**Kick-off: lower half of a progressive stamping die for exhaust half shells**

An exhaust maker needs a half shell pressed from coil, ready for a lap seam. We supply the lower half of a large progressive die, one a year. The upper half will be designed afterwards to suit it.

**The shell**
- 2 mm ferritic stainless; 368 mm long, 184 mm wide, about 100 mm deep, with a raised boss on its crown
- Level edges along both sides, three holes in the crown and two in one side wall
- At least 12 finished shells a minute, leaving the die by themselves

**Press and line**
- 8,000 kN press. The feeder delivers the strip at 590 mm above the bolster.
- Bolster T-slots are size 28 to ISO 299, for M24 bolts. They run across the feed, 1,000 mm apart.
- Room, with the die open and its exit included: 4,700 mm along the feed, 1,600 mm across, 700 mm high
- Press protection: 24 V DC through M12 connectors. Drawing oil: 4 bar through 8 mm tube.

**Handling and service**
- 9 t at most. It travels by crane slings, or on truck forks 180 x 75 mm, 1,000 mm apart.
- It must not be possible to close the die the wrong way round.
- A short or long feed must stop the press before the tools meet.
- Every cutting edge must be replaceable without scrapping what carries it.
- Oil and scrap are everywhere; scrap must fall clear below.

**Cost and maker**
This is a premium tool. Stoppages cost the customer more than good steel does, but money belongs only where the die wears. The maker is a press-tool shop. It has no foundry, and its longest machine bed takes 4.5 m.

---

**What the shell and the press settle**

The shell is deep, pierced in crown and wall, and has to leave with level edges. That takes twelve positions: notch, side trim, slit, draw, redraw, form, restrike, crown pierce, idle, side pierce, idle and cut-off.

The heaviest single blows are the restrike at 1,000 kN, the slit at 700 kN (900 mm of edge x 2 mm x 390 N/mm²) and the draw at 600 kN. Other loads include the die's own weight on slings and the side thrust of an uneven draw.

**The shell lies across the strip**

The blank is 418 mm long across the coil. Laid along the feed, it would need a pitch of about 434 mm with a 16 mm slit. Laid across, the pitch is 330 mm. Over eleven pitches the first choice adds 1,144 mm, which makes the die 5.3 m long, beyond both the press and the machine bed.

At 330 mm, the slit leaves 314 mm of blank along the shell's widest part, the barrel. The barrel's wall needs about 276 mm (π x 91, less 5 mm at each edge), so there is stock to trim. The coil is 544 mm wide. Its left edge is trimmed to leave a true 520 mm strip for the guides.

**Carriers that survive the draw**

The shells are drawn down over fixed posts, between two side carriers. A short tie from carrier to crown would be simplest. But the crown's ends stand 56 to 58 mm over die level, and the gap to the carrier is only 24 to 32 mm, so that tie would tear.

Instead, four ribbons 12 mm wide run from a stem on each carrier to the blank's flanks, which go down with the strip. The draw brings those flanks together, so the ribbons bow; whether they hold is to be tested.

**Lifting the strip over the posts**

Die level is 473 mm and the feed line 590 mm, a lift of 117 mm. A finished shell's edge hangs 23 mm under die level. It therefore needs 95 mm to pass a post, and has 22 mm to spare.

A single lifting plate cannot cover the forming stations, because posts and blank holder fill the middle. One windowed plate carries the strip over the trim steels; two rails up to 138 mm wide carry it from there.

Coil springs at 30% deflection would be about 390 mm long and hang through the base into the scrap. Nitrogen springs with 155 mm bodies stand in closed pockets, and keep 7 mm of stroke when shut. Five give the entry plate 5 kN; even uncut, that plate weighs only 1.7 kN. Steel posts in graphite bronze bushes guide every lifter, and urethane rings end its rise.

**A base of plates**

A cast shoe would need a pattern for one casting, and the shop has no foundry. The base is an S355 plate, 4,000 x 1,180 x 100 mm, on fourteen S235 parallels 245 mm high. That height is used: a lifter post with its stop screw comes down to 90 mm above the bolster.

The restrike has its own parallel straight beneath. At 560 x 65 mm, 1,000 kN gives 27 MPa. Where scrap or posts come down on other parallels, notches let them pass, and a ridge in each sheds what falls on it.

Four parallels run out into slotted feet. Four 50 mm bars bridge notches in the plate for slings. If two carry all 7.5 t, each sees 36.8 kN. Over the 216 mm between its tenons' ends that is 162 MPa, about half of yield.

**Holding the blank**

The shell is open at its ends, so two binders hold only the long sides. Setting their beads takes an estimated 140 kN. Four gas springs of 42 kN give 168 kN, and the holder travels 72 mm.

The rails run 15 mm ahead of the holder. A step 18 mm deep in the front binder lets the next blank go down with them.

**Cutting, piercing and letting go**

Each lower cutting edge is a separate D2 steel on a softer host, or a D2 button pressed into a post. Most trim steels are straight for 10 mm under the edge for regrinding, then open by 1 mm a side so that scrap drops.

Wall holes pierced in the flat blank would move and stretch in the draw. Two slides, driven by wedges of the upper half, pierce them afterwards.

Spring pins break the shells off the posts behind the draw. At the cut-off, two fingers lift the loose shell by its edges and let it slide down to a chute sloped at 30 degrees.

**Steel and process for a single die**

With one die a year, nothing justifies a mould or a press tool. The large plates are roughed on the portal mill, stress relieved and then finish milled. Posts are five-axis milled from D2, hardened and polished; the first four also need a coating, since the sheet slides most there, but it isn't in the model yet.

Risers and blocks are C45. The entry plate and the rails are prehardened P20, which needs no hardening after milling. Strip guides, gauge pins and spring pins are hardened O1. Hardened pieces get their threads before heat treatment, and small radii at inside corners.

Gas springs, bushes, wear plates, side punches, sensors, hoses, screws and dowels are bought.

**Order of assembly**

1. Weld the sling bars into the plate, finish it and screw it to the parallels.
2. Press in the bushes; fit guide bushings and heel blocks.
3. Fit subplate and trim steels, then risers, posts and cams. Set each cutting steel to its punch, and only then ream its dowel holes into the host.
4. Drop in the holder's springs, and lower the holder, built aside, over the draw post.
5. Fit lifter posts, keepers, bumpers and springs, then the part lifter, entry plate and rails, and their guides.
6. Add balancers, stops, chute, cables and hoses. Charge the holder's gas springs last.

**Check against the brief**

- Shell: to be tested at try-out. Forms and cut-off are laid out for 368 x 184 mm and five holes.
- Output of 12 a minute: to be tested; 15 to 20 is intended.
- Shells leave by themselves: to be tested. The slide works up to a friction of about 0.3, if the slopes of 4° and 30° share the weight evenly.
- Room: met, at about 4,200 x 1,404 x 635 mm with chute, feet and raised lifters.
- Mass of 9 t: estimated at 7.5 t, to be weighed.
- Press force: about 4,500 kN estimated, to be tested.
- Feed line: met, at 590 mm.
- Bolster: met, with eight 28 mm slots in rows 1,000 mm apart.
- Forks: met. The narrower opening is 223 mm wide and 160 mm high, and the lanes are 1,004 mm apart.
- Slings: not shown. The stress above is for an upright pull; slings leaning 45° raise it to 229 MPa. Jerks and the tenons' seats must be worked out before release.
- Wrong closing: met, if the upper half's pins follow; one guide bushing is offset by 5 mm, so at least two reversed pins miss by 2.5 mm or more.
- Feed errors: to be tested. A sprung plunger drops into a notch in the strip, and a sensor must see it before the press is released. It passes 1 mm short to about 3 mm long, which the upper half's pilots must be laid out to correct.
- Replaceable edges: met. Steels are screwed and buttons pressed in, but some come out only with their riser.
- Connections: met, with M12 plugs and an 8 mm push-in inlet.
- Scrap: openings run through the plate between or over notched parallels; clear falling is to be tested. No scrap chutes or trays are in the model yet; the buyer must say where the bolster is open.
- Machine bed: met, with a 4,000 mm plate.
- Cost: not costed.

The weakest point is the draw bead. It lies 130 mm from the post's axis, and the pitch allows no longer blank, so the blank's edge runs into the bead late in the draw. The flange trim, at 112 mm beside the barrel, removes the marked edge, and the beads will need easing at try-out. Before the binders are hardened, the draw-in must be calculated and the beads moved inward if need be. The gutters also drain oil to the bolster, not to a tank. That stays open: the drains need a tray and hose, or the buyer a bolster that collects oil.

design.py (build123d, millimetres) builds the pieces and their assembly, and ends with product, the parts list, where each made piece names the folder of its shop programs. Part 1 of 6:

FILE: design.py
"""Lower half of a large progressive stamping die for a half shell, open, with its lifters at feed level.

x runs across the die, y along the feed from the entry face, z up from the bolster.
A screwed piece has its origin on the face that lies on its host.
"""
from collections import defaultdict, namedtuple
from math import copysign, cos, radians, sin, sqrt, tan

from build123d import *


# ---------------------------------------------------------------- fasteners
# ISO 4762 screws, class 12.9, fitted with medium thread locker: pitch, clearance hole, counterbore, head, key
Thread = namedtuple("Thread", "pitch clear bore head key")
METRIC = {
    5: Thread(0.8, 5.5, 10, 8.5, 4), 6: Thread(1, 6.6, 11, 10, 5), 8: Thread(1.25, 9, 15, 13, 6),
    10: Thread(1.5, 11, 18, 16, 8), 12: Thread(1.75, 13.5, 20, 18, 10), 16: Thread(2, 17.5, 26, 24, 14),
    20: Thread(2.5, 22, 33, 30, 17), 30: Thread(3.5, 33, 48, 45, 22),
}
TAP_DRILL = {5: 4.2, 6: 5, 8: 6.8, 10: 8.5, 12: 10.2, 16: 14, 20: 17.5, 30: 26.5}
# How a piece is fixed: screw size and length, metal under the head, screw places; dowel size and places
Fix = namedtuple("Fix", "size length seat screws dowel dowels", defaults=(0, ()))
# Compression springs: wire, outside diameter, active coils, free and fitted length
Coil = namedtuple("Coil", "wire outer coils free fitted")
DOWEL_LENGTH, DOWEL_ROOM = {4: 12, 8: 24, 10: 30, 12: 40, 20: 60}, 3
FLAT_BAR_R, PUCK_BEVEL, CORNER_BEVEL, EDGE_BEVEL = 1.5, 1, 3, 1
EDGE_BREAK = 0.5  # on the square edges of the large plates
ROOT_R = 0.5  # inside corners and grinding reliefs of hardened pieces
CENTRE_D, CENTRE_ANGLE = 6, 60  # centre holes of ground pins
DRILL_POINT = 20  # slope of the cone that a 140 degree drill leaves
SMALL_EYE, LARGE_EYE = 12, 16  # threads for eye bolts
ON_BASE = (Align.CENTER, Align.CENTER, Align.MIN)
HANGING = (Align.CENTER, Align.CENTER, Align.MAX)
FLIP = Rot(180, 0, 0)
SIDES = (1, -1)


def both(points):
    """The points and their mirror images across the centre line."""
    return [(side * x, y) for side in SIDES for x, y in points]


def along(*ys, x=0):
    return [(x, y) for y in ys]


def span(x0, x1, y0, y1):
    return [(x0, y0), (x1, y0), (x1, y1), (x0, y1)]


def corners(xs, y):
    return [(x, side * y) for x in xs for side in SIDES]


# ---------------------------------------------------------------- main sizes
LENGTH, WIDTH, PLATE_T, PARALLEL_H = 4000, 1180, 100, 245
EDGE = WIDTH / 2
DECK = PARALLEL_H + PLATE_T
SUBPLATE_T, STEEL_T, LIFTER_T = 90, 38, 30
SUBPLATE_TOP = DECK + SUBPLATE_T
DIE_LEVEL = SUBPLATE_TOP + STEEL_T
FEED_LEVEL = 590
LIFT = FEED_LEVEL - DIE_LEVEL
LIFTER_Z = FEED_LEVEL - LIFTER_T
# The upper half's sprung pads bring the strip to die level this far before the ram's bottom, and keep it there while the cams pierce
DWELL = 15
PITCH, FIRST_STATION = 330, 1220
STATION = [FIRST_STATION + k * PITCH for k in range(9)]
# The stock is 2 mm ferritic stainless coil, 544 wide; each stroke gives one half shell with plain edges for a lap seam, 15 to 20 a minute
STRIP_EDGE, COIL_LEFT_EDGE, STRIP_PLAY, STRIP_GAP = 260, 284, 0.25, 4

# ---------------------------------------------------------------- shoe
# Parallels: thickness, places along the die, screws and dowels of the right half, whether it ends in clamp feet, width
Parallel = namedtuple("Parallel", "thick ys screws dowels feet width", defaults=((), False, WIDTH))
END_PARALLEL = Parallel(55, (27.5,), [(560, 0), (448, 0), (110, 0)])
PARALLELS = {
    "End parallel": END_PARALLEL,
    "Exit parallel": END_PARALLEL._replace(ys=(LENGTH - END_PARALLEL.thick / 2,)),
    "Thin parallel": Parallel(50, (265,), [(558, 0), (417, 0), (110, 0)]),
    "Trim parallel": Parallel(55, (815,), [(500, 0), (433, 0), (110, 0)]),
    "Draw parallel": Parallel(65, (1238,), [(538, 0), (474, 0), (110, 0)]),
    "Fork parallel": Parallel(65, (1810, 2818), [(550, 0), (413, 0), (110, 0)]),
    "Form parallel": Parallel(65, (2050, 3142), [(560, 0), (485, 0), (190, 0)]),
    "Restrike parallel": Parallel(65, (STATION[3],), [(240, 0)], width=560),  # takes the heaviest blow straight to the bolster
    "Entry foot": Parallel(85, (512,), [(557, -16), (478, 22), (110, 0)], [(170, 0)], True),
    "Middle foot": Parallel(85, (1512, 2512), [(556, -16), (478, -16), (483, 22), (178, -16)], [(517, -16)], True),
    "Exit foot": Parallel(85, (3512,), [(560, 22), (470, -16), (437, 22), (215, 0)], [(476, 22)], True),
}
PARALLEL_FIX = {name: Fix(20, 90, 60, both(p.screws), 20, both(p.dowels)) for name, p in PARALLELS.items()}
FOOT_OUT, FOOT_T, FOOT_FILLET = 112, 55, 12
FOOT_SLOT, FOOT_SLOT_DEPTH = 28, 85  # for the M24 bolts of T-slot 28, ISO 299
RELIEF_DEPTH, RELIEF_LEAST = 160, 50
FORM_PARALLEL_EYES = both([(570, 185)])  # x, z
# A short groove beside a counterbore tells a screw from a dowel: width, reach from the screw's axis, depth, corner
WITNESS_W, WITNESS_REACH, WITNESS_DEPTH, WITNESS_R = 3, 36, 0.5, 1.25
SHORT_WITNESS = 6  # on the smaller pieces it ends this far beyond the counterbore
WITNESS_FROM_X, WITNESS_WAYS = 400, {"End parallel": (0, 1), "Entry foot": (-1, 0)}  # the others point toward the entry
NOTCHES = ((592, 1), (3450, -1))  # square wall of each sling notch, and the way it opens
NOTCH_X, NOTCH_W, NOTCH_FLARE_X, NOTCH_MOUTH, NOTCH_R, NOTCH_BEVEL = 420, 120, 510, 200, 16, 6
NOTCH_FLARE = (NOTCH_MOUTH - NOTCH_W) / (EDGE - NOTCH_FLARE_X)
BAR_D, BAR_END_D, BAR_X, BAR_Z = 50, 66, 556, DECK - 44
BAR_L, BAR_BLEND, BAR_BLEND_R = NOTCH_W + (BAR_X - NOTCH_FLARE_X) * NOTCH_FLARE, 16, 25
# A bar's two tenons come up into pockets under the deck, which bear the sling's pull; the welds keep it there
TENON_W, TENON_H, TENON_L, FLARE_TENON_IN, TENON_BEVEL, TENON_PLAY = 40, 36, 30, 26, 8, 0.5
FLARE_TENON_END = BAR_L + TENON_W / 2 * NOTCH_FLARE
BAR_LAND = 6  # the tip of the slanted end is faced off, and the weld fills the vee
DECK_BEVEL, HEEL_POCKET_R, WAY_R = 2, 10, 8
# The gutter stops on both sides of the heel block, which keeps its whole shoulder; each run has its own drains
GUTTER, REAR_GUTTER = [(388, 100), (388, 825), (445, 882), (445, 2050)], (2500, 3310)
GUTTER_W, GUTTER_DEPTH, DRAIN_D = 20, 10, 12
DRAINS = [(388, 135), (388, 700), (445, 1300), (445, 2965)]
HANDLING_YS, HANDLING_THREAD = (965, 3095), 30
CENTRE_MARK_W, CENTRE_MARK_DEPTH = 8, 2
CENTRE_MARKS = ([span(x - CENTRE_MARK_DEPTH, x + CENTRE_MARK_DEPTH, (LENGTH - CENTRE_MARK_W) / 2, (LENGTH + CENTRE_MARK_W) / 2) for x in (EDGE, -EDGE)]
                + [span(-CENTRE_MARK_W / 2, CENTRE_MARK_W / 2, y - CENTRE_MARK_DEPTH, y + CENTRE_MARK_DEPTH) for y in (0, LENGTH)])
FORK_BLOCK, FORK_GAP = (76, 25, 33), (30, 15)
FORK_FIX = Fix(8, 35, 23, [(-26, 0), (26, 0)])
SIGN, SIGN_R = (170, 70, 2), 4
SIGN_FIX = Fix(5, 10, 2, [(-70, 0), (70, 0)])
ARROW_Y, DATA_Y, SIGN_Z = 1125, 2708, 290
ARROW = [(-42, -5), (15, -5), (15, -12), (42, 0), (15, 12), (15, 5), (-42, 5)]
# Angles bent from sheet: width, height, fixing, and the heights of sensor holes
Angle = namedtuple("Angle", "width height fix eyes")
ANGLE_LEG, ANGLE_T, STAND_Z = 40, 3, 55
GUARD_H = DIE_LEVEL - DECK
SHEET_FIX = Fix(6, 12, ANGLE_T, ())
ANGLES = {name: Angle(w, h, SHEET_FIX._replace(screws=both([(x, -26)])), eyes) for name, w, h, x, *eyes in (
    ("Short scrap guard", 94, GUARD_H, 30), ("Narrow scrap guard", 64, GUARD_H, 18),
    ("Low scrap guard", 112, 95, 36), ("Sensor stand", 36, 72, 9, STAND_Z))}
FORK_PLATE, FORK_PLATE_YS = (80, 220, 85), (1666, 2670)  # solid bearers for a truck's forks
FORK_PLATE_FIX = Fix(12, 100, 72, along(-70, 70))
SCRAP_GUARDS = {"Short scrap guard": [(side * 194, 3689, -90 * side) for side in SIDES],
                "Narrow scrap guard": [(224, 1925, 90), (305, 3966, 90)],
                "Low scrap guard": [(-208, 1775, -90), (255, 1783, -90)]}  # x, y, turn
# Guards beside the cut-off, screwed to the exit face: x of the outer face, length over the deck, width of the flange
EXIT_GUARDS = {"Right exit guard": (292, 100, 55), "Left exit guard": (-275, 155, 88)}
GUARD_TAIL, GUARD_TAIL_FROM, GUARD_SCREW_X, GUARD_SCREW_YS = 55, 8, 18, (-16, -42)
ROOF_W, ROOF_OUT, ROOF_T, ROOF_LEG, ROOF_TOP = 130, 85, 12, 48, 330
ROOF_FIX = Fix(8, 25, 12, [(-45, -33), (45, -33)])
BOX, BOX_Z = (110, 110, 28), 225
BOX_FIX = Fix(5, 35, 28, [(-42, 42), (42, 42)])
BOXES = ((1, 3855), (-1, 380), (-1, 2900))

# ---------------------------------------------------------------- guides and stops of the die
BUSHING_BORE, BUSHING_D, BUSHING_H, BUSHING_BEVEL, BUSHING_LEAD, BUSHING_PLAY = 100, 125, 125, 2, 5, 0.02
BUSHING_FLANGE_D, BUSHING_FLANGE_T = 137, 8
BUSHING_SPIGOT_D, BUSHING_SPIGOT_L = 120, 60
BUSHINGS = [(490, 390), (490, 3645), (-490, 390), (-490, 3650)]  # the last is offset against reversed closing
TOE_RADIUS, TOE_W, TOE_H, TOE_TAIL = 79, 18, 14, 9
TOE_HEEL, TOE_RELIEF = 5.5, 0.5  # the clamp bridges from its heel to the flange, so that its screw squeezes both
TOE_TIP, TOE_STEP = BUSHING_D / 2 + 1 - TOE_RADIUS, BUSHING_FLANGE_D / 2 + 0.5 - TOE_RADIUS
TOE_FIX = Fix(8, 30, TOE_H, [(0, 0)])
HEEL_Y, HEEL_L, HEEL_W, HEEL_H, HEEL_SINK = 2270, 356, 134, 137, 35
HEEL_GAP, HEEL_GAP_DEPTH, HEEL_GAP_R, HEEL_NOTCH = 216, 91, 25, (78, 190)
HEEL_BACK_BEVEL, HEEL_FRONT_BEVEL, HEEL_CHEEK, HEEL_SIDE_THREAD = 10, 3, (HEEL_L - HEEL_GAP) / 2, 22
HEEL_FIX = Fix(20, 130, 100, corners([-55], 146) + corners([-112], 87), 20, corners([-108], 143))
HEEL_PLATE_T, HEEL_PLATE_H, HEEL_SIDE_W, HEEL_BACK_W = 20, 125, 48, 150
HEEL_SIDE_FIX = Fix(10, 25, 9, along(-32, 32))
HEEL_BACK_FIX = Fix(10, 25, 9, corners([-45, 45], 32))
STOP = (52, 100, 120)
STOP_GROOVE = (12.7, 1.3)
STOP_FIX = Fix(16, 100, 76, along(-29, 29))
STOP_HOLE = (5, 12)  # a blind hole in the outer side
STOPS = [(side * 511, y, 90 - 90 * side) for side in SIDES for y in (50, 1822, LENGTH - 50)]
RAIL_BLOCK = (30, 62, 45)
BALANCER_W, BALANCER_L, BALANCER_X = 40, 80, 392
SHORT_H = DIE_LEVEL - DECK
TALL_H = SHORT_H + RAIL_BLOCK[2]
BALANCER_SCREWS = along(-23, 23)
SHORT_FIX = Fix(12, 100, 76, BALANCER_SCREWS)  # the screws reach deep, since the middle pair stands over the gutter
TALL_FIX = Fix(12, 140, 122, BALANCER_SCREWS)
CORNER_BALANCERS, MIDDLE_BALANCERS = both(along(40, 958, x=BALANCER_X)), [(BALANCER_X, 488), (-BALANCER_X, 378)]
SHORT_BALANCERS = CORNER_BALANCERS + MIDDLE_BALANCERS
TALL_BALANCERS = both(along(1041, 1503, 2005, 2108, 2470, 2904, 2987, 3478, 3960, x=BALANCER_X))
DATUMS = [(477, 237, 0), (474, 1180, 0), (511, 1969, 110), (480, 2665, 0), (-477, 286, 0), (-511, 1969, -110)]  # x, y, turn
DATUM_SPACER_D, DATUM_SPACER_H, DATUM_HOLDER, DATUM_CUBE = 15, 28, (28, 32, 26), 30
DATUM_FIX = Fix(10, 70, DATUM_SPACER_H + DATUM_HOLDER[2], [(0, 0)])
DATUM_FACE, CUBE_BEVEL = 22, 1
CUBE_FIX = Fix(6, 35, 28, [(0, 0)])
END_STOP, END_STOP_AT = (80, 60, 245), (-316, 3968)  # it stands clear of the strip
END_STOP_FIX = Fix(16, 120, 96, [(-20, 0), (20, 0)])
END_STOP_SLOPE = 60

# ---------------------------------------------------------------- lifter posts and gas springs
# Under the shoe each post has a washer and a urethane ring that end the rise; its keeper stands clear, and catches it should these fail
BUMPER_T, WASHER_T, WASHER_D, KEEPER_GAP = 10, 12, 60, 3
WASHER_FIX = Fix(16, 40, WASHER_T, [(0, 0)])
POST_D, POST_PLAY, POST_FLAT, POST_FOOT, POST_SINK = 40, 0.04, 15, PLATE_T + BUMPER_T, 5
POST_BEVEL, POST_LEAD, LIFTER_POST_TOP = 1, (2, 4), LIFTER_Z + POST_SINK - DECK
POST_FIX = Fix(12, 30, 11, [(0, 0)])
# A post in a fork lane only guides: it has no washer, and with the rails down it ends this far over the forks
FORK_ROOM = 5
SHORT_POST_FOOT = PLATE_T + FORK_PLATE[2] - LIFT - FORK_ROOM
BUSH_D, BUSH_L, POST_WAY_D = 50, 80, POST_D + 2
KEEPER, KEEPER_PLAY, KEEPER_BEVEL = (48, 36, 16), 0.2, 0.5
KEEPER_FIX = Fix(8, 30, KEEPER[2], [(-12, 33), (12, 33)])
# x, y, and the turn that points the flat and its keeper along the feed (0) or against it (180)
ENTRY_POSTS = [(side * 345, y, turn) for side in SIDES for y, turn in ((118, 0), (850, 180))]
RAIL_POSTS = [(345, 1035, 180), (258, 1645, 0), (345, 1943, 180), (258, 2145, 0), (345, 2560, 0), (258, 3005, 0), (345, 3335, 180)]
TABLE_POSTS = [(15, 3478, 180), (105, 3590, 0)]
# Nitrogen springs: body diameter and length, rod diameter, stroke
GasSpring = namedtuple("GasSpring", "d length rod stroke")
LIFT_SPRING, HOLDER_SPRING = GasSpring(32, 155, 16, 125), GasSpring(95, 138, 60, 80)
LIFT_SPRING_N, HOLDER_SPRING_N = 1000, 42000  # at 50 and 150 bar
SPRING_PRELOAD, SPRING_POCKET_PLAY, ROD_INSIDE = 1, 0.5, 12
LIFT_SPRING_Z = DECK - 80
LIFT_ROD_TIP = LIFT_SPRING_Z + LIFT_SPRING.length + LIFT_SPRING.stroke - SPRING_PRELOAD
LIFT_SPRING_FIX = Fix(6, 20, 14, both([(10, 0)]))
ENTRY_SPRINGS = both(along(207, 765, x=349)) + [(0, 805)]
RAIL_SPRINGS = [(286, 1030), (334, 1582), (286, 1972), (334, 2163), (286, 2584), (344, 2870), (344, 3440)]
TABLE_SPRINGS = along(3459, 3565, x=235)  # in line with the rail that pushes the table down
STRIKER_D, STRIKER_H, STEM_D, STEM_L, PRESS_FIT = 26, LIFTER_Z - LIFT_ROD_TIP, 10, 10, 0.03
STEM_LEAD, STEM_HOLE_DEPTH = (0.5, 1.5), STEM_L + 3
PAD_D, PAD_H = 40, 18
PAD_FIX = Fix(8, 20, 8, [(0, 0)])

# ---------------------------------------------------------------- trim stations
SUBPLATE_W, SUBPLATE_L, SUBPLATE_BEVEL = 670, 980, 3
SUBPLATE_FIX = Fix(20, 90, 60, both(along(25, 329, 627, 953, x=311)) + along(25, 953), 20, along(225, 725, x=311))
POST_NOTCH_X, POST_NOTCH_L, POST_NOTCH_R, POST_NOTCH_SHIFT = 300, 92, 20, 8
POST_NOTCHES = [(copysign(SUBPLATE_W / 2, x), y + POST_NOTCH_SHIFT * cos(radians(turn)), SUBPLATE_W - 2 * POST_NOTCH_X, POST_NOTCH_L)
                for x, y, turn in ENTRY_POSTS]
SPRING_WAY_D, PAD_SEAT = LIFT_SPRING.d + 8, (PAD_D + 1, PAD_H + LIFTER_T - STEEL_T)
SUBPLATE_EYES = both(along(153, 830, x=45))
SUBPLATE_PADS = both(along(230, 890, x=120))
WINDOW_IN, WINDOW_OUT, WINDOW_R, WINDOW_PLAY = 180, 284, 10, 3
SIDE_STEEL_OUT, SCRAP_PLAY, WAY_LEAST = 280, 3, 16
CUTTING_LAND, BACK_RELIEF, OPENING_R, RELIEF_R, STEEL_BEVEL = 10, 1, 2.5, 5.5, 5
PILOT_X, PILOT_D, FIRST_PILOT_Y, PILOT_HOLE_D, PILOT_WAY_D = 242, 10, 105, 10.5, 12
PILOTS = along(*(FIRST_PILOT_Y + k * PITCH for k in range(1, 11)), x=PILOT_X)
TRIM_PILOTS, LIFTER_PILOTS = both(PILOTS[:1]), both(PILOTS[1:2])
# The strip: a slit parts each blank from the next, and slots part it from the two carriers. At each end one inner and two outer slots leave
# a pair of ribbons, from a stem on the carrier out to ties on the blank's two flanks. The draw brings the ties together, so the ribbons
# bow up unstretched, and the shell hangs on four of them, evenly about its middle.
RIBBON_W, STEM_HALF, TIE_FROM, TIE_TO, TIE_CUT, CARRIER_EDGE = 12, 11, 88, 100, 10, 230
# Each end of the blank: its edge over the crown and at the corners, and the width of its slots. The boss has 22 of stock to draw on.
BlankEnd = namedtuple("BlankEnd", "crown corner slot")
BLANK_ENDS = {1: BlankEnd(220, 206, 6), -1: BlankEnd(198, 198, 10)}
# Side steels: middle, length, pitches from their blank to the draw, cuts (lane, from and to along that blank), and the screws and dowels
# of the right and the left steel
Trim = namedtuple("Trim", "y length before cuts screws dowels")
TRIMS = {
    "Middle": Trim(227, 138, 3, [("inner", -60, 54)],
                   (along(-45, 45, x=248), along(-45, 45, x=240)), (along(-20, 20, x=248), along(-20, 20, x=240))),
    "Long": Trim(405, 174, 3, [("corner", TIE_TO, PITCH - TIE_TO), ("across", TIE_TO, TIE_TO + TIE_CUT),
                               ("across", PITCH - TIE_TO - TIE_CUT, PITCH - TIE_TO), ("outer", PITCH - TIE_TO - TIE_CUT, PITCH - TIE_FROM)],
                 ([(256, -40), (200, 72)], [(246, -73), (200, 72)]), ([(256, -12), (264, 42)], [(245, -20), (246, 70)])),
    "Short": Trim(617, 114, 2, [("inner", 48, TIE_FROM), ("outer", STEM_HALF, 103)],
                  ([(200, -38), (263, 30)], [(200, -38), (250, -20)]), ([(200, 20), (263, -30)], [(252, -44), (245, 40)])),
    "Last": Trim(866, 174, 1, [("inner", -TIE_FROM, -54), ("outer", -94, -STEM_HALF)],
                 ([(263, -62), (200, 62)], [(200, -8), (225, 62)]), ([(263, -20), (200, 30)], [(245, -70), (200, 30)])),
}
# They stand in pockets of the subplate that take the side thrust; their screw heads lie under the whole cutting land
TRIM_SINK, POCKET_PLAY, POCKET_END_PLAY, POCKET_R = 10, 0.05, 2.5, 7
TRIM_H = STEEL_T + TRIM_SINK
TRIM_FIX = Fix(8, 45, 30, (), 8)
# The coil's left edge is trimmed by the feed notch and the slot behind it (x, y, width, length), and along three lengths of the left steels'
# outer faces. These lie clear of the guides' lips and of the feed plunger, and overlap to a whole pitch.
FEED_NOTCH, FEED_SLOT = (-275, 115, 30, 12), (-265, 106, 10, 30)
EDGE_TRIMS = {"Long": (342, 425), "Short": (620, 674), "Last": (779, 953)}
HEEL_OUT, HEEL_LAND, HEEL_SLOPE = COIL_LEFT_EDGE + 3, 9, 15  # where a trim starts in whole stock, a heel cuts across the coil's edge
TRIM_STEELS = {f"{size} {kind} steel": (size, side) for size in TRIMS for side, kind in zip(SIDES, ("side", "edge"))}
SLIT_Y, SLIT_FROM, SLIT_TO, SLIT_HALF = FIRST_STATION - 1.5 * PITCH, 661, 751, 228
# The slit is narrow at the boss, which draws in most, and wide at neck and tail. The first station has
# notched the blank's other edge alike. From and to across, from and to along
SLIT = [(-212, -140, -18, 8), (-150, 64, -8, 8), (54, 184, -5, 5), (174, 200, -8, 8), (190, 212, -18, 8)]
# The slit steel's narrow rear land stands on a screwed foot under the lifter, and a pocket takes the side thrust
SLIT_FOOT, SLIT_SINK, SLIT_FOOT_H, SLIT_R = 49, 19, 26, 8
SLIT_CORNERS, SLIT_H = span(-SLIT_HALF, SLIT_HALF, -SLIT_FOOT, SLIT_FOOT), STEEL_T + SLIT_SINK
SLIT_STEP = span(-SLIT_HALF - 20, SLIT_HALF + 20, SLIT_TO - WINDOW_PLAY - SLIT_Y, SLIT_FOOT + 5)
SLIT_POCKET = (0, SLIT_Y, 2 * (SLIT_HALF + 1), 2 * (SLIT_FOOT + POCKET_PLAY))
SLIT_FIX = Fix(8, 30, 17, corners([-115, -25, 70, 160], 35) + both([(200, 35)]), 8, [(-70, -35), (115, -35)])
# Bevels of the near and far outer corner of the right and the left window
WINDOW_CORNERS = {"Middle": ((0, 18), (0, 18)), "Long": ((38, 38), (24, 38)), "Last": ((0, 0), (0, 0))}
CROSS_WINDOW_BEVEL, WIDE_WINDOW_OUT = 42, 298
# First station: outline, fixing and openings (x, y, width, length) of each steel, the openings
FirstSteel = namedtuple("FirstSteel", "outline fix openings")
FIRST_STEELS = {
    "Corner steel": FirstSteel([(122, 25), (240, 25), (278, 63), (278, 138), (243, 138), (122, 98)],
                               Fix(10, 30, 15, [(200, 41), (140, 80), (262, 122)], 8, [(150, 45), (258, 76)]),
                               [(202, 74, 24, 18), (PILOT_X, FIRST_PILOT_Y, PILOT_D, PILOT_D)]),
    "Notch steel": FirstSteel([(-200, 25), (-102, 25), (-102, 108), (-200, 108)],
                              Fix(10, 30, 15, [(-118, 42), (-182, 42)], 8, [(-160, 46), (-114, 92)]), [(-163, 74, 46, 18)]),
    "Pilot steel": FirstSteel([(-287, 25), (-224, 25), (-224, 138), (-287, 138)],
                              Fix(10, 30, 15, [(-270, 42), (-240, 72)], 8, [(-272, 70), (-236, 127)]),
                              [FEED_NOTCH, FEED_SLOT, (-PILOT_X, FIRST_PILOT_Y, PILOT_D, PILOT_D)]),
}
KEY_POCKET, KEY_POCKET_DEPTH, KEY_POCKET_R = 14, 10, 2.5
KEY_POCKETS = {"Corner steel": [(176, 39), (224, 39)], "Notch steel": [(-140, 39)], "Pilot steel": [(-240, 39)]}

# ---------------------------------------------------------------- entry lifter
LIFTER_W, LIFTER_L, WINDOW_BEVEL = 756, 998, 1.5
LEAD_IN, WINDOW_LEAD, CROSS_LEAD = (22, 8), (7, 5), (12, 8)  # length and depth of the ramps that the strip runs up
START_LINE_Y, START_LINE = SLIT_Y - PITCH, (2.5, 0.5)
BALANCER_NOTCH_L, BALANCER_NOTCH_R = BALANCER_L + 16, 8
# The lifter passes its balancers by notches; the middle ones are deeper, and open toward the entry
BALANCER_NOTCHES = [[(x, y - BALANCER_NOTCH_L / 2 - flare), *along(y - BALANCER_NOTCH_L / 2, y + BALANCER_NOTCH_L / 2, x=x - copysign(depth, x)),
                     (x, y + BALANCER_NOTCH_L / 2)] for points, depth, flare in ((CORNER_BALANCERS, 24, 0), (MIDDLE_BALANCERS, 34, 34)) for x, y in points]
LIFTER_EYES, LIFTER_SIDE_EYE_YS, KEY_HOLE_D = [(336, 26), (-348, 26), *both([(336, 945)])], (290, 690), 15
BURR_GROOVE, BURR_GROOVE_FROM = (4, 1.5), 950
GUIDE_H, GUIDE_LEAD, SCOOP_R, JACK_THREAD, GUIDE_WITNESS_TURN = 20, (12, 5), 25, 10, 225
GUIDE_FLARE, GUIDE_RELIEF, GUIDE_POCKET_R = 3, 0.6, 4  # lead-in of a guiding face, and room over the trim steels
COIL_OVER = 1.2  # slit coil may be this much wider, ISO 9445
# Stock guides: length, lip edge and back from the guiding face, fixing, jack holes, scoops in the lip (from, to, depth), width of the relief
Guide = namedtuple("Guide", "length lip back fix jacks scoops relief", defaults=((), (), 0))
GUIDES = {
    "Right entry guide": Guide(243, 7, 52, Fix(10, 25, 9, along(-106, 22, 105, x=35), 10, along(-82, 82, x=35)), along(-59, 60, x=35), [(-98, 10, 13)], 22),
    "Right trim guide": Guide(190, 7, 52, Fix(10, 25, 9, along(-81, 0, 81, x=35), 10, along(-58, 58, x=35)), along(-36, 36, x=35), (), 22),
    "Left entry guide": Guide(238, 9, 42, Fix(10, 25, 9, along(-103, 103, x=28), 10, along(-80, x=28) + along(82, x=30)), (), [(-6, 88, 30)], 5),
    "Left trim guide": Guide(140, 11, 49, Fix(10, 25, 9, along(-51, 51, x=26), 10, along(-28, 28, x=26)), (), [(-95, -36, 15)], 5),
    "Head guide": Guide(56, 9, 50, Fix(8, 20, 10, [(16, -13), (38, 13)], 8, [(16, 13), (38, -13)])),
    "Neck guide": Guide(112, 10, 22, Fix(8, 20, 10, along(-24, 24, x=11), 8, along(-43, 43, x=11)), (), [(-45, -19, 9.5), (19, 45, 9.5)]),
    "Short guide": Guide(100, 10, 34, Fix(10, 25, 9, along(-33, 33, x=19), 10, along(-11, 11, x=19))),
    "Rail guide": Guide(130, 10, 34, Fix(10, 25, 9, along(-50, 50, x=19), 10, along(-26, 26, x=19)), along(0, x=19)),
    "Long guide": Guide(256, 10, 34, Fix(10, 25, 9, along(-110, 0, 110, x=19), 10, along(-86, 86, x=19)), along(-60, 60, x=19)),
}
ENTRY_GUIDES = [("Right entry guide", 1, 126), ("Right trim guide", 1, 539), ("Left entry guide", -1, 124), ("Left trim guide", -1, 570)]
COIL_EDGES = dict(zip(SIDES, (STRIP_EDGE, COIL_LEFT_EDGE + COIL_OVER)))
STRIKE_PAD, STRIKE_PAD_SINK, STRIKE_PAD_R, STRIKE_PAD_PLAY = (35, 62, 12), 9, 6, 0.5
STRIKE_PAD_FIX = Fix(8, 16, 3.5, along(-18, 18))
STRIKE_PADS = ENTRY_SPRINGS[:4]

# ---------------------------------------------------------------- feed plunger and sensor
# The plunger's toe rides on the coil's edge, and fills the feed notch once the strip has gone a whole pitch; its ramp lifts it out at once
# on an overfeed. The sensor sees metal from 1 short to about 3 over, and else looks into a hole. The press wants it off and on in each stroke.
PLUNGER_AT, PLUNGER_IN, PLUNGER_OUT, PLUNGER_W, PLUNGER_H, PLUNGER_NOSE, PLUNGER_R = (-318, 444), 60, 84, 24, 24, 8, 1.5
HOUSING = (47, 84, 35)
HOUSING_FIX = Fix(8, 35, 23, [(9, -30), (-9, 30)], 8, [(-11, -28), (11, 28)])
PLUNGER_PLAY, PLUNGER_DROP, PLUNGER_TRAVEL, FEED_MARGIN = 0.1, 7, 9, 1
PLUNGER_TOE_BACK, PLUNGER_TOE_FLAT, PLUNGER_RELIEF_R = 13, 2, 4
PLUNGER_TOE = (PLUNGER_DROP - COIL_LEFT_EDGE - PLUNGER_AT[0], FEED_NOTCH[1] + FEED_NOTCH[3] / 2 + PITCH - FEED_MARGIN - PLUNGER_AT[1])
PLUNGER_PIN_D, PLUNGER_PIN_X, PLUNGER_SLOT_W, PLUNGER_SLOT_R, PLUNGER_SEAT = 8, -26, 9, 3.5, (8, 17)
PLUNGER_SPRING = Coil(0.9, 8, 14, 48, 38)
SENSOR_D, SENSOR_L, SENSOR_GAP, SENSOR_X, SENSOR_H, NUT_T, NUT_AF = 12, 84, 1.5, -396, 13, 6, 18
PLUNGER_EYE = (18, 8)
FEED_SENSOR_GAP = 0.8  # the plunger covers only half of this sensor's face, so it stands closer than those of the cams
PLUNGER_EYE_X = SENSOR_X - PLUNGER_AT[0] + PLUNGER_EYE[0] / 2  # with the plunger in, the hole's edge lies on the sensor's axis
BRACKET_Y, BRACKET_L, BRACKET_W, BRACKET_H, BRACKET_WALL, BRACKET_FOOT = 468, 60, 32, 26, 4, (34, 34, 6)
BRACKET_FLOOR, BRACKET_R, BRACKET_FOOT_R, SENSOR_HOLE_D = 2, 3.5, 7, SENSOR_D + 0.5
BRACKET_FIX = Fix(5, 16, BRACKET_FOOT[2], along(35, 51, x=38))

# ---------------------------------------------------------------- rails
RAIL_IN, RAIL_OUT, RAIL_NECK = 230, 368, 283
RAIL_START, NECK_FROM, NECK_TO, RAIL_JOINT, RAIL_END, RAIL_GAP = 1004, 1106, 1404, 2074, 3590, 1
NECK_R, NECK_CORNERS = 10, span(RAIL_NECK, RAIL_OUT + 20, NECK_FROM, NECK_TO)  # room for the holder's balancers
FRONT_RAIL, REAR_RAIL = (RAIL_START, RAIL_JOINT - RAIL_GAP), (RAIL_JOINT + RAIL_GAP, RAIL_END)
RAIL_GUIDES = {"Head guide": (1034,), "Neck guide": (1121, 1388), "Short guide": (1712,), "Rail guide": (1537, 1871, 2690, 3396), "Long guide": (2305, 2976)}
# The upper pads push each rail down by these blocks, and by the head guide over its first spring
RAIL_BLOCKS = along(1582, 2163, 2870, 2992, 3514, x=338) + along(1972, 2584, 3255, x=282)
RAIL_BLOCK_FIX = Fix(8, 45, 33, along(-19, 19))
RAIL_BLOCK_BEVEL, RAIL_KEY_POSTS = 2, RAIL_POSTS[2:3]
RAIL_EYES = [(345, 2280), (305, 3500)]
RAIL_NOTCH_D, RAIL_NOTCH_DEPTH, RAIL_NOTCHES = 20, 15, along(1195, 1320, 1590, 2190, 2910, 3105, 3516, x=2 - RAIL_IN)
RAIL_RELIEFS, RAIL_RELIEF_H, RAIL_RELIEF_R = [(-RAIL_IN, 1536, 24, 68), (-RAIL_IN, 2015, 24, 90)], 18, 8  # x, y, width, length
SPLICE, SPLICE_X = (40, 120, 18), 303
SPLICE_FIX = Fix(10, 30, 15, along(-42, 42))
SPLICE_SCREWS = [(SPLICE_X + x, RAIL_JOINT + y) for x, y in SPLICE_FIX.screws]
# Each rail bottoms on two stops, and its splice on a rest
RAIL_STOP = (40, 70, SHORT_H - LIFTER_T)
REST = (*RAIL_STOP[:2], RAIL_STOP[2] - SPLICE[2])
REST_FIX = Fix(12, 60, 42, along(-19, 19))
RESTS = both([(320, 2040)])
RAIL_STOPS = both(along(1490, 3095, x=255))

# ---------------------------------------------------------------- forming stations
RISER_H, RISER_FOOT_H, RISER_FOOT_X, RISER_FOOT_Y, RISER_R = 100, 40, 205, 122, 8
POST_Z = DECK + RISER_H
SHELL_R, SHELL_LEFT, SHELL_RIGHT = 90, -170, 205
# The shell's bands, from left to right: from, to, radius; cones join them
Band = namedtuple("Band", "start end radius")
LIP, NECK, BARREL = Band(SHELL_LEFT, -161, 86), Band(-154, -145, 83), Band(-133, 31, SHELL_R)
WAIST, COLLAR, TAIL = Band(43, 72, 84), Band(80, 170, 86), Band(178, SHELL_RIGHT, 84)
SHELL = [(x, band.radius) for band in (LIP, NECK, BARREL, WAIST, COLLAR, TAIL) for x in band[:2]]
BOSS_X, BOSS, BOSS_R, BOSS_TOP, BOSS_DEPTH, FORM_DRAFT = 125, (114, 86), 20, 100, 42, 18
STEP_FILLET, END_FILLET, BOSS_FILLET, DETAIL_ROOT, DETAIL_RIM = 10, 6, 6, 3, 2
SADDLE = [(84, BOSS_TOP), (94, 87), (148, 87), (158, BOSS_TOP)]  # x, z
OVAL, OVAL_X, OVAL_TOP = (36, 72), 121, 94
CROWN_PAD_X, CROWN_PAD, CROWN_PAD_TOP, CROWN_PAD_R, CROWN_PAD_DEPTH = -34, (54, 58), 95, 8, 14
RISER_FIX = Fix(12, 40, 22, corners([-185, 185], 106), 12, [(-150, -106), (150, 106)])
DRAW_RISER_LEFT, DRAW_RISER_RIGHT, DRAW_RISER_EAR, DRAW_RISER_FOOT_H = -210, 245, 50, 60  # two tapered ears leave the holder its corners
DRAW_RISER_FIX = Fix(12, 60, 42, corners([-191, 226], 38), 12, [(-191, -12), (226, -12)])
# Three risers stand out as ledges; the restrike's are hardened where its upper steels bottom on them
LEDGE_Y, LEDGE_HARD_Y, LEDGE_SCREW_Y, PIERCE_LEDGE_LEFT = 138, 110, 122, -225
RESTRIKE_RISER_FIX = Fix(12, 100, 82, corners([-150, -40, 70, 180], LEDGE_SCREW_Y), 12, [(150, -LEDGE_SCREW_Y), (-120, LEDGE_SCREW_Y)])
OIL_RISER_FIX = RESTRIKE_RISER_FIX._replace(screws=[(x, y) for x in (-75, 58) for y in (-30, LEDGE_SCREW_Y)],
                                            dowels=[(x, LEDGE_SCREW_Y) for x in (-120, 150)])
BORED_RISER_FIX = RESTRIKE_RISER_FIX._replace(screws=corners([-200], 70) + corners([180], LEDGE_SCREW_Y))
TAPPED_RISER_FIX = RISER_FIX._replace(screws=both([(185, -106)]) + [(-188, 60), (165, 40)], dowels=both([(150, -106)]))
# The draw leaves a flange at die level along each side. A steel behind the redraw post and one before the form post trim these to follow
# the shell's bands, and the restrike wipes them down the wall, to a level edge a little over the axis.
FLANGE_W, SHELL_EDGE_Z = 22, 5
# These steels stand on their risers' feet, and are reground on the face and shimmed at the back: riser, station, side of the post
FLANK_STEELS = {"Leading steel": ("Tapped riser", 1, 1), "Trailing steel": ("Oil riser", 2, -1)}
FLANK_ENDS, FLANK_BACK, FLANK_SEAT, FLANK_PLAY, FLANK_REBATE_Z = (-203, 211), 78, 102, 0.5, -3
FLANK_FIX = Fix(10, 30, 14, [(x, -13) for x in (-145, -55, 58, 180)], 10, [(x, -13) for x in (-85, 120)])  # no hole breaks the cutting land
# The trimming edge runs unbroken over a lower spur, on whose right edge a step of the upper steel then cuts each strip of scrap in two
SPUR_W, SPUR_REACH, SPUR_R, SPUR_DROP = 8, 142, 3, 5
FLANK_WAY = (-208, 213, STATION[1] + FLANK_SEAT, STATION[2] - FLANK_SEAT)  # from and to across, from and to along
# At the cut-off two steels trim the shell's ends. They stand on the riser's foot, and are reground on the face and shimmed at the back.
TRIM_RIGHT, END_STEEL_T, END_STEEL_HALF, END_STEEL_OVER, END_STEEL_PLAY = 198, 26, 94, 4, 0.5
CUTOFF_LEFT, CUTOFF_RIGHT, CUTOFF_BACK, END_STEEL_FOOT = SHELL_LEFT + END_STEEL_T, TRIM_RIGHT - END_STEEL_T, 80, RISER_H - RISER_FOOT_H
END_STEELS = {"Tail steel": (CUTOFF_RIGHT, TRIM_RIGHT), "Flange steel": (CUTOFF_LEFT, SHELL_LEFT)}  # x of back and cutting face
END_STEEL_FIX = Fix(12, 30, 11, [(y, -44) for y in (-55, 0, 55)], 10, both([(28, -44)]))
CUTOFF_RISER_FIX = RISER_FIX._replace(screws=corners([-75, 75], 106), dowels=[(-120, -106), (43, 106)])
FORM_DOWELS = [(-125, 0), (178, 0)]
REDRAW_FIX, FORM_FIX, CAM_POST_FIX = (Fix(10, 40, 25, corners([left], y) + corners([right], 64), 12, FORM_DOWELS)
                                      for left, y, right in ((-110, 60, 98), (-116, 50, 142), (-86, 62, 156)))
CUTOFF_FIX = REDRAW_FIX._replace(screws=REDRAW_FIX.screws[2:], dowels=[(0, 0), (110, 0)])
NEST_FIX = REDRAW_FIX._replace(screws=REDRAW_FIX.screws[:2], dowels=[FORM_DOWELS[0], (-72, 0)])
# The part lifter's two fingers run right through the last station, in lanes on both sides of its post
TABLE, TABLE_X, TABLE_TOP, FINGER_W, FINGER_ROOM = (216, 190, 30), 60, 555, 24, 4
FINGER_XS = [side * (TABLE[0] - FINGER_W) / 2 for side in SIDES]
RIGHT_LANE, LEFT_LANE = FINGER_LANES = [(TABLE_X + x - FINGER_W / 2 - FINGER_ROOM, TABLE_X + x + FINGER_W / 2 + FINGER_ROOM) for x in FINGER_XS]
UNDER_FIX = Fix(12, 100, 78, corners([-140, 175], 45), 12, FORM_DOWELS)  # from below, into threads that are cut before hardening
PRY_SLOTS, PRY_SLOT_DEPTH, PRY_SLOT_R = [(x, y, 16, 30) for x, y in corners([-83, 53], SHELL_R)], 6, 7
CROWN_HOLE_X, SLUG_WAY_R = 14, 10
SLUG_WAYS = {4: (CROWN_HOLE_X, 0, 30, 26), 6: (OVAL_X, 0, 30, 50)}  # by station
# Die buttons: outside, length, bore, cutting land, and the slugs' passage behind them, which runs right through the post and takes a drift
Button = namedtuple("Button", "d length bore land passage")
CROWN_BUTTON, SIDE_BUTTON = Button(20, 25, 12, 6, 16), Button(13, 16, 6.3, 4, 10)
BUTTON_RELIEF, BUTTON_LEAD, SIDE_BUTTON_SLANT = 0.5, (0.5, 2), 9
# A button whose face follows the form is clocked by a dowel in the seat's wall: diameter, its bite into the button, depth of its hole, play
KEY_D, KEY_BITE, KEY_DEPTH, KEY_PLAY = 4, 1, 14, 0.02
OIL_WAYS, OIL_WAY_D = [(2, 56), (-48, 76)], 6  # x of each outlet and height of its port in the riser
OIL_SEAL, OIL_SEAL_SEAT = (8, 2), (12, 1.5)  # O-ring 8 x 2, ISO 3601, in a recess
G18, G18_PITCH, G18_L, G18_CORE, G18_PORT = 9.73, 0.907, 7, 8.8, 9  # G1/8, ISO 228
OIL_RISE_D, OIL_PORT_DEPTH = 5, LEDGE_Y + 4
# Risers: foot and its height, fixing to the shoe, fixing of the post, threads for eye bolts, the way that slugs fall through, and the step on the foot
Riser = namedtuple("Riser", "foot foot_h fix post_fix eyes slug_way step", defaults=(None, span(SHELL_LEFT, SHELL_RIGHT, -SHELL_R, SHELL_R)))
LEDGE_RISER = Riser(span(SHELL_LEFT, SHELL_RIGHT, -LEDGE_Y, LEDGE_Y), RISER_H, RESTRIKE_RISER_FIX, UNDER_FIX, corners([15], LEDGE_SCREW_Y), step=None)
FOOT_RISER = Riser(span(-RISER_FOOT_X, RISER_FOOT_X, -RISER_FOOT_Y, RISER_FOOT_Y), RISER_FOOT_H, RISER_FIX, REDRAW_FIX, corners([15], 106))


def draw_riser_plan(room=0):
    left, right, ear, half = SHELL_LEFT - room, SHELL_RIGHT + room, DRAW_RISER_EAR + room, SHELL_R + room
    rear = [(DRAW_RISER_RIGHT + room, ear), (right, half), (left, half), (DRAW_RISER_LEFT - room, ear)]
    return rear + [(x, -y) for x, y in reversed(rear)]


RISERS = {
    "Draw riser": Riser(draw_riser_plan(), DRAW_RISER_FOOT_H, DRAW_RISER_FIX, UNDER_FIX, [(-191, 12), (226, 12)]),
    "Tapped riser": Riser(span(-RISER_FOOT_X, RISER_FOOT_X, -RISER_FOOT_Y, FLANK_SEAT), RISER_FOOT_H, TAPPED_RISER_FIX, REDRAW_FIX, along(-106, 45, x=15),
                          step=span(SHELL_LEFT, SHELL_RIGHT, -SHELL_R, FLANK_BACK)),
    "Oil riser": Riser(span(SHELL_LEFT, SHELL_RIGHT, -FLANK_SEAT, LEDGE_Y), RISER_FOOT_H, OIL_RISER_FIX, FORM_FIX, along(-50, LEDGE_SCREW_Y, x=15),
                       step=span(SHELL_LEFT, SHELL_RIGHT, -FLANK_BACK, LEDGE_Y)),
    "Restrike riser": LEDGE_RISER,
    "Bored riser": LEDGE_RISER._replace(foot=span(PIERCE_LEDGE_LEFT, SHELL_RIGHT, -LEDGE_Y, LEDGE_Y), fix=BORED_RISER_FIX, slug_way=SLUG_WAYS[4]),
    "Cam riser": FOOT_RISER._replace(post_fix=CAM_POST_FIX, slug_way=SLUG_WAYS[6]),
    "Cutoff riser": FOOT_RISER._replace(foot=span(SHELL_LEFT + END_STEEL_OVER, TRIM_RIGHT - END_STEEL_OVER, -RISER_FOOT_Y, RISER_FOOT_Y),
                                        fix=CUTOFF_RISER_FIX, post_fix=CUTOFF_FIX, step=span(CUTOFF_LEFT, CUTOFF_RIGHT, -SHELL_R, CUTOFF_BACK)),
}
# Posts: station, fixing, raised details, die buttons (x, y, height of their tops), blind holes and vents (x, y, diameter), x of the ends
Form = namedtuple("Form", "station fix details buttons blind vents ends", defaults=((), (), (), (), (SHELL_LEFT, SHELL_RIGHT)))

FORMS = {
    "Draw post": Form(0, UNDER_FIX, (), (), [(-82, 0, 18)]),
    "Redraw post": Form(1, REDRAW_FIX, ("slot",), (),
                        [(108, 0, 20), (-55, 0, 20), (-5, 0, 18), (-3, -26, 14), (-3, -48, 14), (-3, 26, 14), (-3, 48, 14)]),
    "Form post": Form(2, FORM_FIX, ("oil",), (), [(108, 0, 20)] + [(x, 0, 16) for x, _ in OIL_WAYS]),
    "Restrike post": Form(3, UNDER_FIX, ("oval", "pad"), vents=[(18, 0, 8)]),
    "Pierce post": Form(4, UNDER_FIX, ("oval", "pad", "keyed"), [(CROWN_HOLE_X, 0, SHELL_R)]),
    "Cam post": Form(6, CAM_POST_FIX, ("oval", "cams"), [(OVAL_X, y, OVAL_TOP) for y in (-15, 15)], [(-105, -8, 12), (-76, -8, 12)], [(-45, -58, 10), (112, -59, 8)]),
    "Cutoff post": Form(8, CUTOFF_FIX, ("oval", "pad", "fingers"), ends=(LEFT_LANE[1], RIGHT_LANE[0])),
    "Cutoff nest": Form(8, NEST_FIX, ("pad", "fingers"), ends=(CUTOFF_LEFT + END_STEEL_PLAY, LEFT_LANE[0])),
}
BLIND_FLOOR, FORM_SLOT_X, FORM_SLOT, FORM_SLOT_R = 52, 20, (10, 12), 4
POST_BAR_Z, POST_BAR_HOLE, FLOOR_R = 45, (16, 30), 2  # holes for lifting pins, and the floors of all loose holes
GAUGE_PIN_D, GAUGE_PIN_TIP, GAUGE_PIN_H, GAUGE_PIN_LAND, GAUGE_PIN_R = 14, 7, 22, 6, 2

# ---------------------------------------------------------------- side cams
# A wedge of the upper half meets each slide's wear plate and drives its punch through the shell's wall; a spring draws it back.
# Each cam: x of its hole and the post's radius there, its turn, width of slide and wear plate, shift of plate and punch
Cam = namedtuple("Cam", "x radius turn width plate plate_x punch_x")
CAMS = {"Side": Cam(58, WAIST.radius, 0, 120, 110, 0, 10), "Neck": Cam(-139, 86.5, -30, 92, 75, -4, -24)}
# The strippers reach the wall only within the strip's dwell, so the shell is seated before they touch it and free of them before it lifts
SIDE_HOLE_Z, CAM_STROKE, CAM_TRAVEL, PUNCH_ENTRY = 14, 35, 37, 2
PUNCH_D, PUNCH_L, PUNCH_HEAD, PUNCH_POINT = 8, 50, (11, 5), (6, 13)  # ISO 8020 form B
RETAINER, RETAINER_TOP, STRIPPER_D = (40, 62, 18), 11, 21
STRIPPER_L, STRIPPER_BORE = PUNCH_L - RETAINER[2] + 1, PUNCH_D - 0.3  # the urethane grips the punch's shank
RETAINER_FIX = Fix(8, 20, 8, [(-9, -21), (9, -40)], 8, [(10, -20), (-10, -40)])
SLIDE_L, SLIDE_TAIL, SLIDE_TAIL_H, SLIDE_KNEE_R, CAM_SLOPE = 125, 68, 70, 10, 45
PUNCH_Z = RISER_H + SIDE_HOLE_Z
SLIDE_H = PUNCH_Z + RETAINER_TOP
CAM_PLATE, CAM_PLATE_UP = (50, 10), 36
CAM_PLATE_FIX = Fix(6, 12, 3, [(-24, -8), (24, -8)])
WEAR_PLATE = (100, 48, 10)
WEAR_PLATE_FIX = Fix(6, 12, 3, [(-30, 0), (30, 0)])
GIB_L, GIB_W, GIB_H, GIB_LIP, GIB_STEP, SLIDE_PLAY, SLIDE_ROOM = 150, 24, 40, 8, 24, 0.05, 1
GIB_FIX = Fix(8, 40, 28, along(-60, 0, 60), 8, along(-40, 40))
SOLE_PLATE, SOLE_PLATE_FIX = (GIB_L, *WEAR_PLATE[1:]), WEAR_PLATE_FIX._replace(screws=both([(50, 0)]))
CAM_STOP, SPOOL_Z, CAM_SENSOR_X = (60, 25, 76), STAND_Z, -39
CAM_STOP_FIX = Fix(8, 45, 33, both([(19, 0)]))
CAM_SPRING = Coil(4, 36, 11, 130, 100)  # a die spring of shot-peened chrome-silicon wire
SPOOL_NOSE_D, SPOOL_D, SPOOL_FLANGE, SPOOL_WAY_D = 16, 26, (38, 6), 16.5
SPOOL_FIX = Fix(10, 150, CAM_STOP[1] + CAM_SPRING.fitted + SPOOL_FLANGE[1], [(0, 0)])
DROP_D, DROP_BEHIND, DROP_WAY_D, DRIFT_WAY_L = 12, 25, 14, 210

# ---------------------------------------------------------------- cut-off
# Spring pins break the shell off each post behind the draw, and sink flush under it: diameter, height of the tip
SpringPin = namedtuple("SpringPin", "d tip")
SPRING_PINS = {"Crown pin": SpringPin(12, 97), "Ejector pin": SpringPin(16, 92)}
CROWN_PIN_AT, (REAR_PIN_AT, FRONT_PIN_AT) = (136, 0), corners([18], 30)
Ejector = namedtuple("Ejector", "kind post at")
EJECTORS = {
    **{f"{post.lower()} ejector": Ejector("Crown pin", f"{post} post", CROWN_PIN_AT) for post in ("Redraw", "Form")},
    **{f"{post.lower()} ejector": Ejector("Ejector pin", f"{post} post", REAR_PIN_AT) for post in ("Restrike", "Pierce", "Cam")},
    "rear ejector": Ejector("Ejector pin", "Cutoff post", REAR_PIN_AT),
    "front ejector": Ejector("Ejector pin", "Cutoff post", FRONT_PIN_AT),
}
EJECTOR_PLAY, EJECTOR_TIP_R, EJECTOR_STROKE, EJECTOR_TRAVEL = 0.05, 3, 10, 11
EJECTOR_HEAD, EJECTOR_TAIL_D, EJECTOR_ROOM_D = (22, 6), 12, 24
EJECTOR_SPRING = Coil(2.5, 20, 8, 60, 50)
EJECTOR_SHOULDER = EJECTOR_SPRING.fitted + EJECTOR_HEAD[1]
# Each stroke cuts a pitch of each carrier in two, on the exit sides of two arms. A plain slug 140 long slides off the far arm's sloping back.
# The rest, 190 long with its ribbons and the trimmed end of the shell, lies on nothing, and falls straight through an open way.
CARRIER_X, CARRIER_Y, CARRIER_L, CARRIER_TIP, CARRIER_BACK = 278, 3710, 210, -56, 66
CARRIER_CUTS, CARRIER_ARM, CARRIER_LAND = (-85, 55), 14, 4
CARRIER_DIP_FROM, CARRIER_DIP, CARRIER_SHED = -68, 20, 60  # the top dips between the arms, and rises to the far one at this angle
CARRIER_FIX = Fix(10, 30, 15, corners([14, 48], 85), 8, along(-55, 64, x=31))
CARRIER_RISER_FIX = Fix(12, 60, 42, corners([14, 48], 32), 12, [(12, 0), (50, 0)])
CARRIERS = {"Carrier": 1, "Left carrier": -1}
SLUG_WAY_IN, EXIT_WAY_OUT, EXIT_WAY_FROM, EXIT_WAY_TO = 194, 272, 3745, 3982
# The fingers' ramps sink into slots of a chute that is wider than the shell's diagonal; the exit sensor looks up through its window.
# The post overhangs the chute's flange.
CHUTE_Z, CHUTE_SLOPE, CHUTE_L, CHUTE_FLANGE, CHUTE_WALL, CHUTE_WALL_FROM, CHUTE_WINDOW_D = 68, 30, 250, 30, 40, 80, 20
CHUTE_W, CHUTE_TONGUE_W, CHUTE_LEAD = 460, 310, (60, 30)
CHUTE_FIX = SHEET_FIX._replace(screws=[(x, 18) for x in (-105, 0, 105)])

# ---------------------------------------------------------------- blank holder of the draw station
HOLDER_TOP, BINDER_T, HOLDER_PLATE_T = 545, 60, 50
HOLDER_TRAVEL = HOLDER_TOP - DIE_LEVEL
BINDER_Z = HOLDER_TOP - BINDER_T
HOLDER_Z = BINDER_Z - HOLDER_PLATE_T
BINDER_LEFT, BINDER_RIGHT, BINDER_HALF, BINDER_R, BINDER_PLAY = -184, 227, 188, 12, 2
BEAD_Y, BEAD_R, BEAD_DEPTH, BEAD_SHOULDER_R, BEAD_LEFT = 130, 8, 5, 4, -165
BINDER_FIX = Fix(12, 60, 36, [(x, y) for x in (-100, 135) for y in (112, 168)], 12, [(-65, 140), (100, 140)])
BINDER_PINS = [(x, PITCH / 2) for x in (-118, 186)]  # they stand in the slits on both sides of the blank
# The draw die moves the holder, so the rails run ahead of it by the dwell. A step in the front binder lets the next blank go down with them.
BINDER_STEP, BINDER_STEP_Y = DWELL + 3, (PITCH - GAUGE_PIN_D) / 2 - 1
HOLDER_HALF, HOLDER_FRONT, HOLDER_BACK, WING_FRONT, WING_OUT = 262, -205, 205, -118, 362
GUSSET_FRONT, GUSSET_OUT = -165, 290  # a gusset ties the front bar to each wing, behind the rail's spring and post
HOLDER_R, HOLDER_WINDOW_R, HOLDER_EYES = 10, 20, both(along(-102, 188, x=344))
# The springs hang through the shoe by their flanges, and push on the solid plate under the binders. Setting both beads takes 140 kN of their 168.
HOLDER_SPRINGS = corners([-150, 185], 148)
HOLDER_SPRING_Z = HOLDER_Z + SPRING_PRELOAD - HOLDER_SPRING.stroke - HOLDER_SPRING.length
SPRING_FLANGE, SPRING_FLANGE_R = (150, 110, 18), 12
SPRING_FLANGE_Z = DECK - SPRING_FLANGE[2]
HOLDER_SPRING_FIX = Fix(10, 25, 7, corners([-60, 60], 40))
ROUND_D, ROUND_H = 55, DECK + TALL_H + HOLDER_TRAVEL - BINDER_Z
ROUND_FIX = Fix(12, 100, 82, [(0, 0)])
ROUNDS = both(along(-72, 154, x=313))
HOLDER_PIN_AT, HOLDER_PIN_HEAD, HOLDER_PIN_SEAT_D = (331, 38), (48, 8), 49
# A tang on each pin's head stands in a slot under the cap, and holds the pin while its screw is tightened: width, height, play, the slot's corner
TANG_W, TANG_H, TANG_PLAY, TANG_SLOT_R = 18, 8, 0.5, 4
CAP, CAP_SHIFT, CAP_WITNESS_TURN, HOLDER_GUIDE_WITNESS_TURN = (60, 142, 20), 2, 180, 270
CAP_FIX = Fix(8, 20, 10, corners([-18, 18], 28))
HOLDER_GUIDE, HOLDER_GUIDE_Y, HOLDER_GUIDE_PLAY, HOLDER_GUIDE_REAMED, HOLDER_GUIDE_WAY_D = (50, 115, 142), 26, 0.05, 70, 16
HOLDER_GUIDE_FIX = Fix(16, 120, 96, along(-37, 37, x=3), 12, [(-8, 0)])

# ---------------------------------------------------------------- part lifter of the last idle station
TABLE_Z = TABLE_TOP - TABLE[2]
TABLE_POST_TOP, TABLE_LEAD, TABLE_POCKET = TABLE_Z + POST_SINK - DECK, 5, (LIFT_SPRING.d + 4, LIFT_ROD_TIP - TABLE_Z)
THRUST_DISC_T = 4  # a hardened disc in each pocket takes the spring's rod
# A wing of the table reaches under the right rail, which pushes it down by a strike pad, so that the shells bear none of its springs' force
TABLE_WING, TABLE_WING_R, TABLE_PAD_AT, TABLE_PAD_GAP = (216, 59), 10, (190, -18), 0.5
TABLE_PAD_Z = LIFTER_Z - TABLE_PAD_GAP - STRIKE_PAD[2] - TABLE_Z
# The fingers run just under the shells' edges. They lift the loose shell off the last post by both edges, the trailing one on a gentle fall
# that clears the crown and the leading one on a ramp as steep as the chute, so that its weight slides it out of the die.
FINGER_GAP, FINGER_SINK, FINGER_START = 3, 12, -125
FINGER_H = POST_Z + SHELL_EDGE_Z + LIFT - FINGER_GAP - TABLE_TOP + FINGER_SINK
FINGER_FALL_FROM, FINGER_FALL, FINGER_KNEE, FINGER_END, FINGER_DEPTH, FINGER_KNEE_R = 235, 4, 390, 545, 18, 20
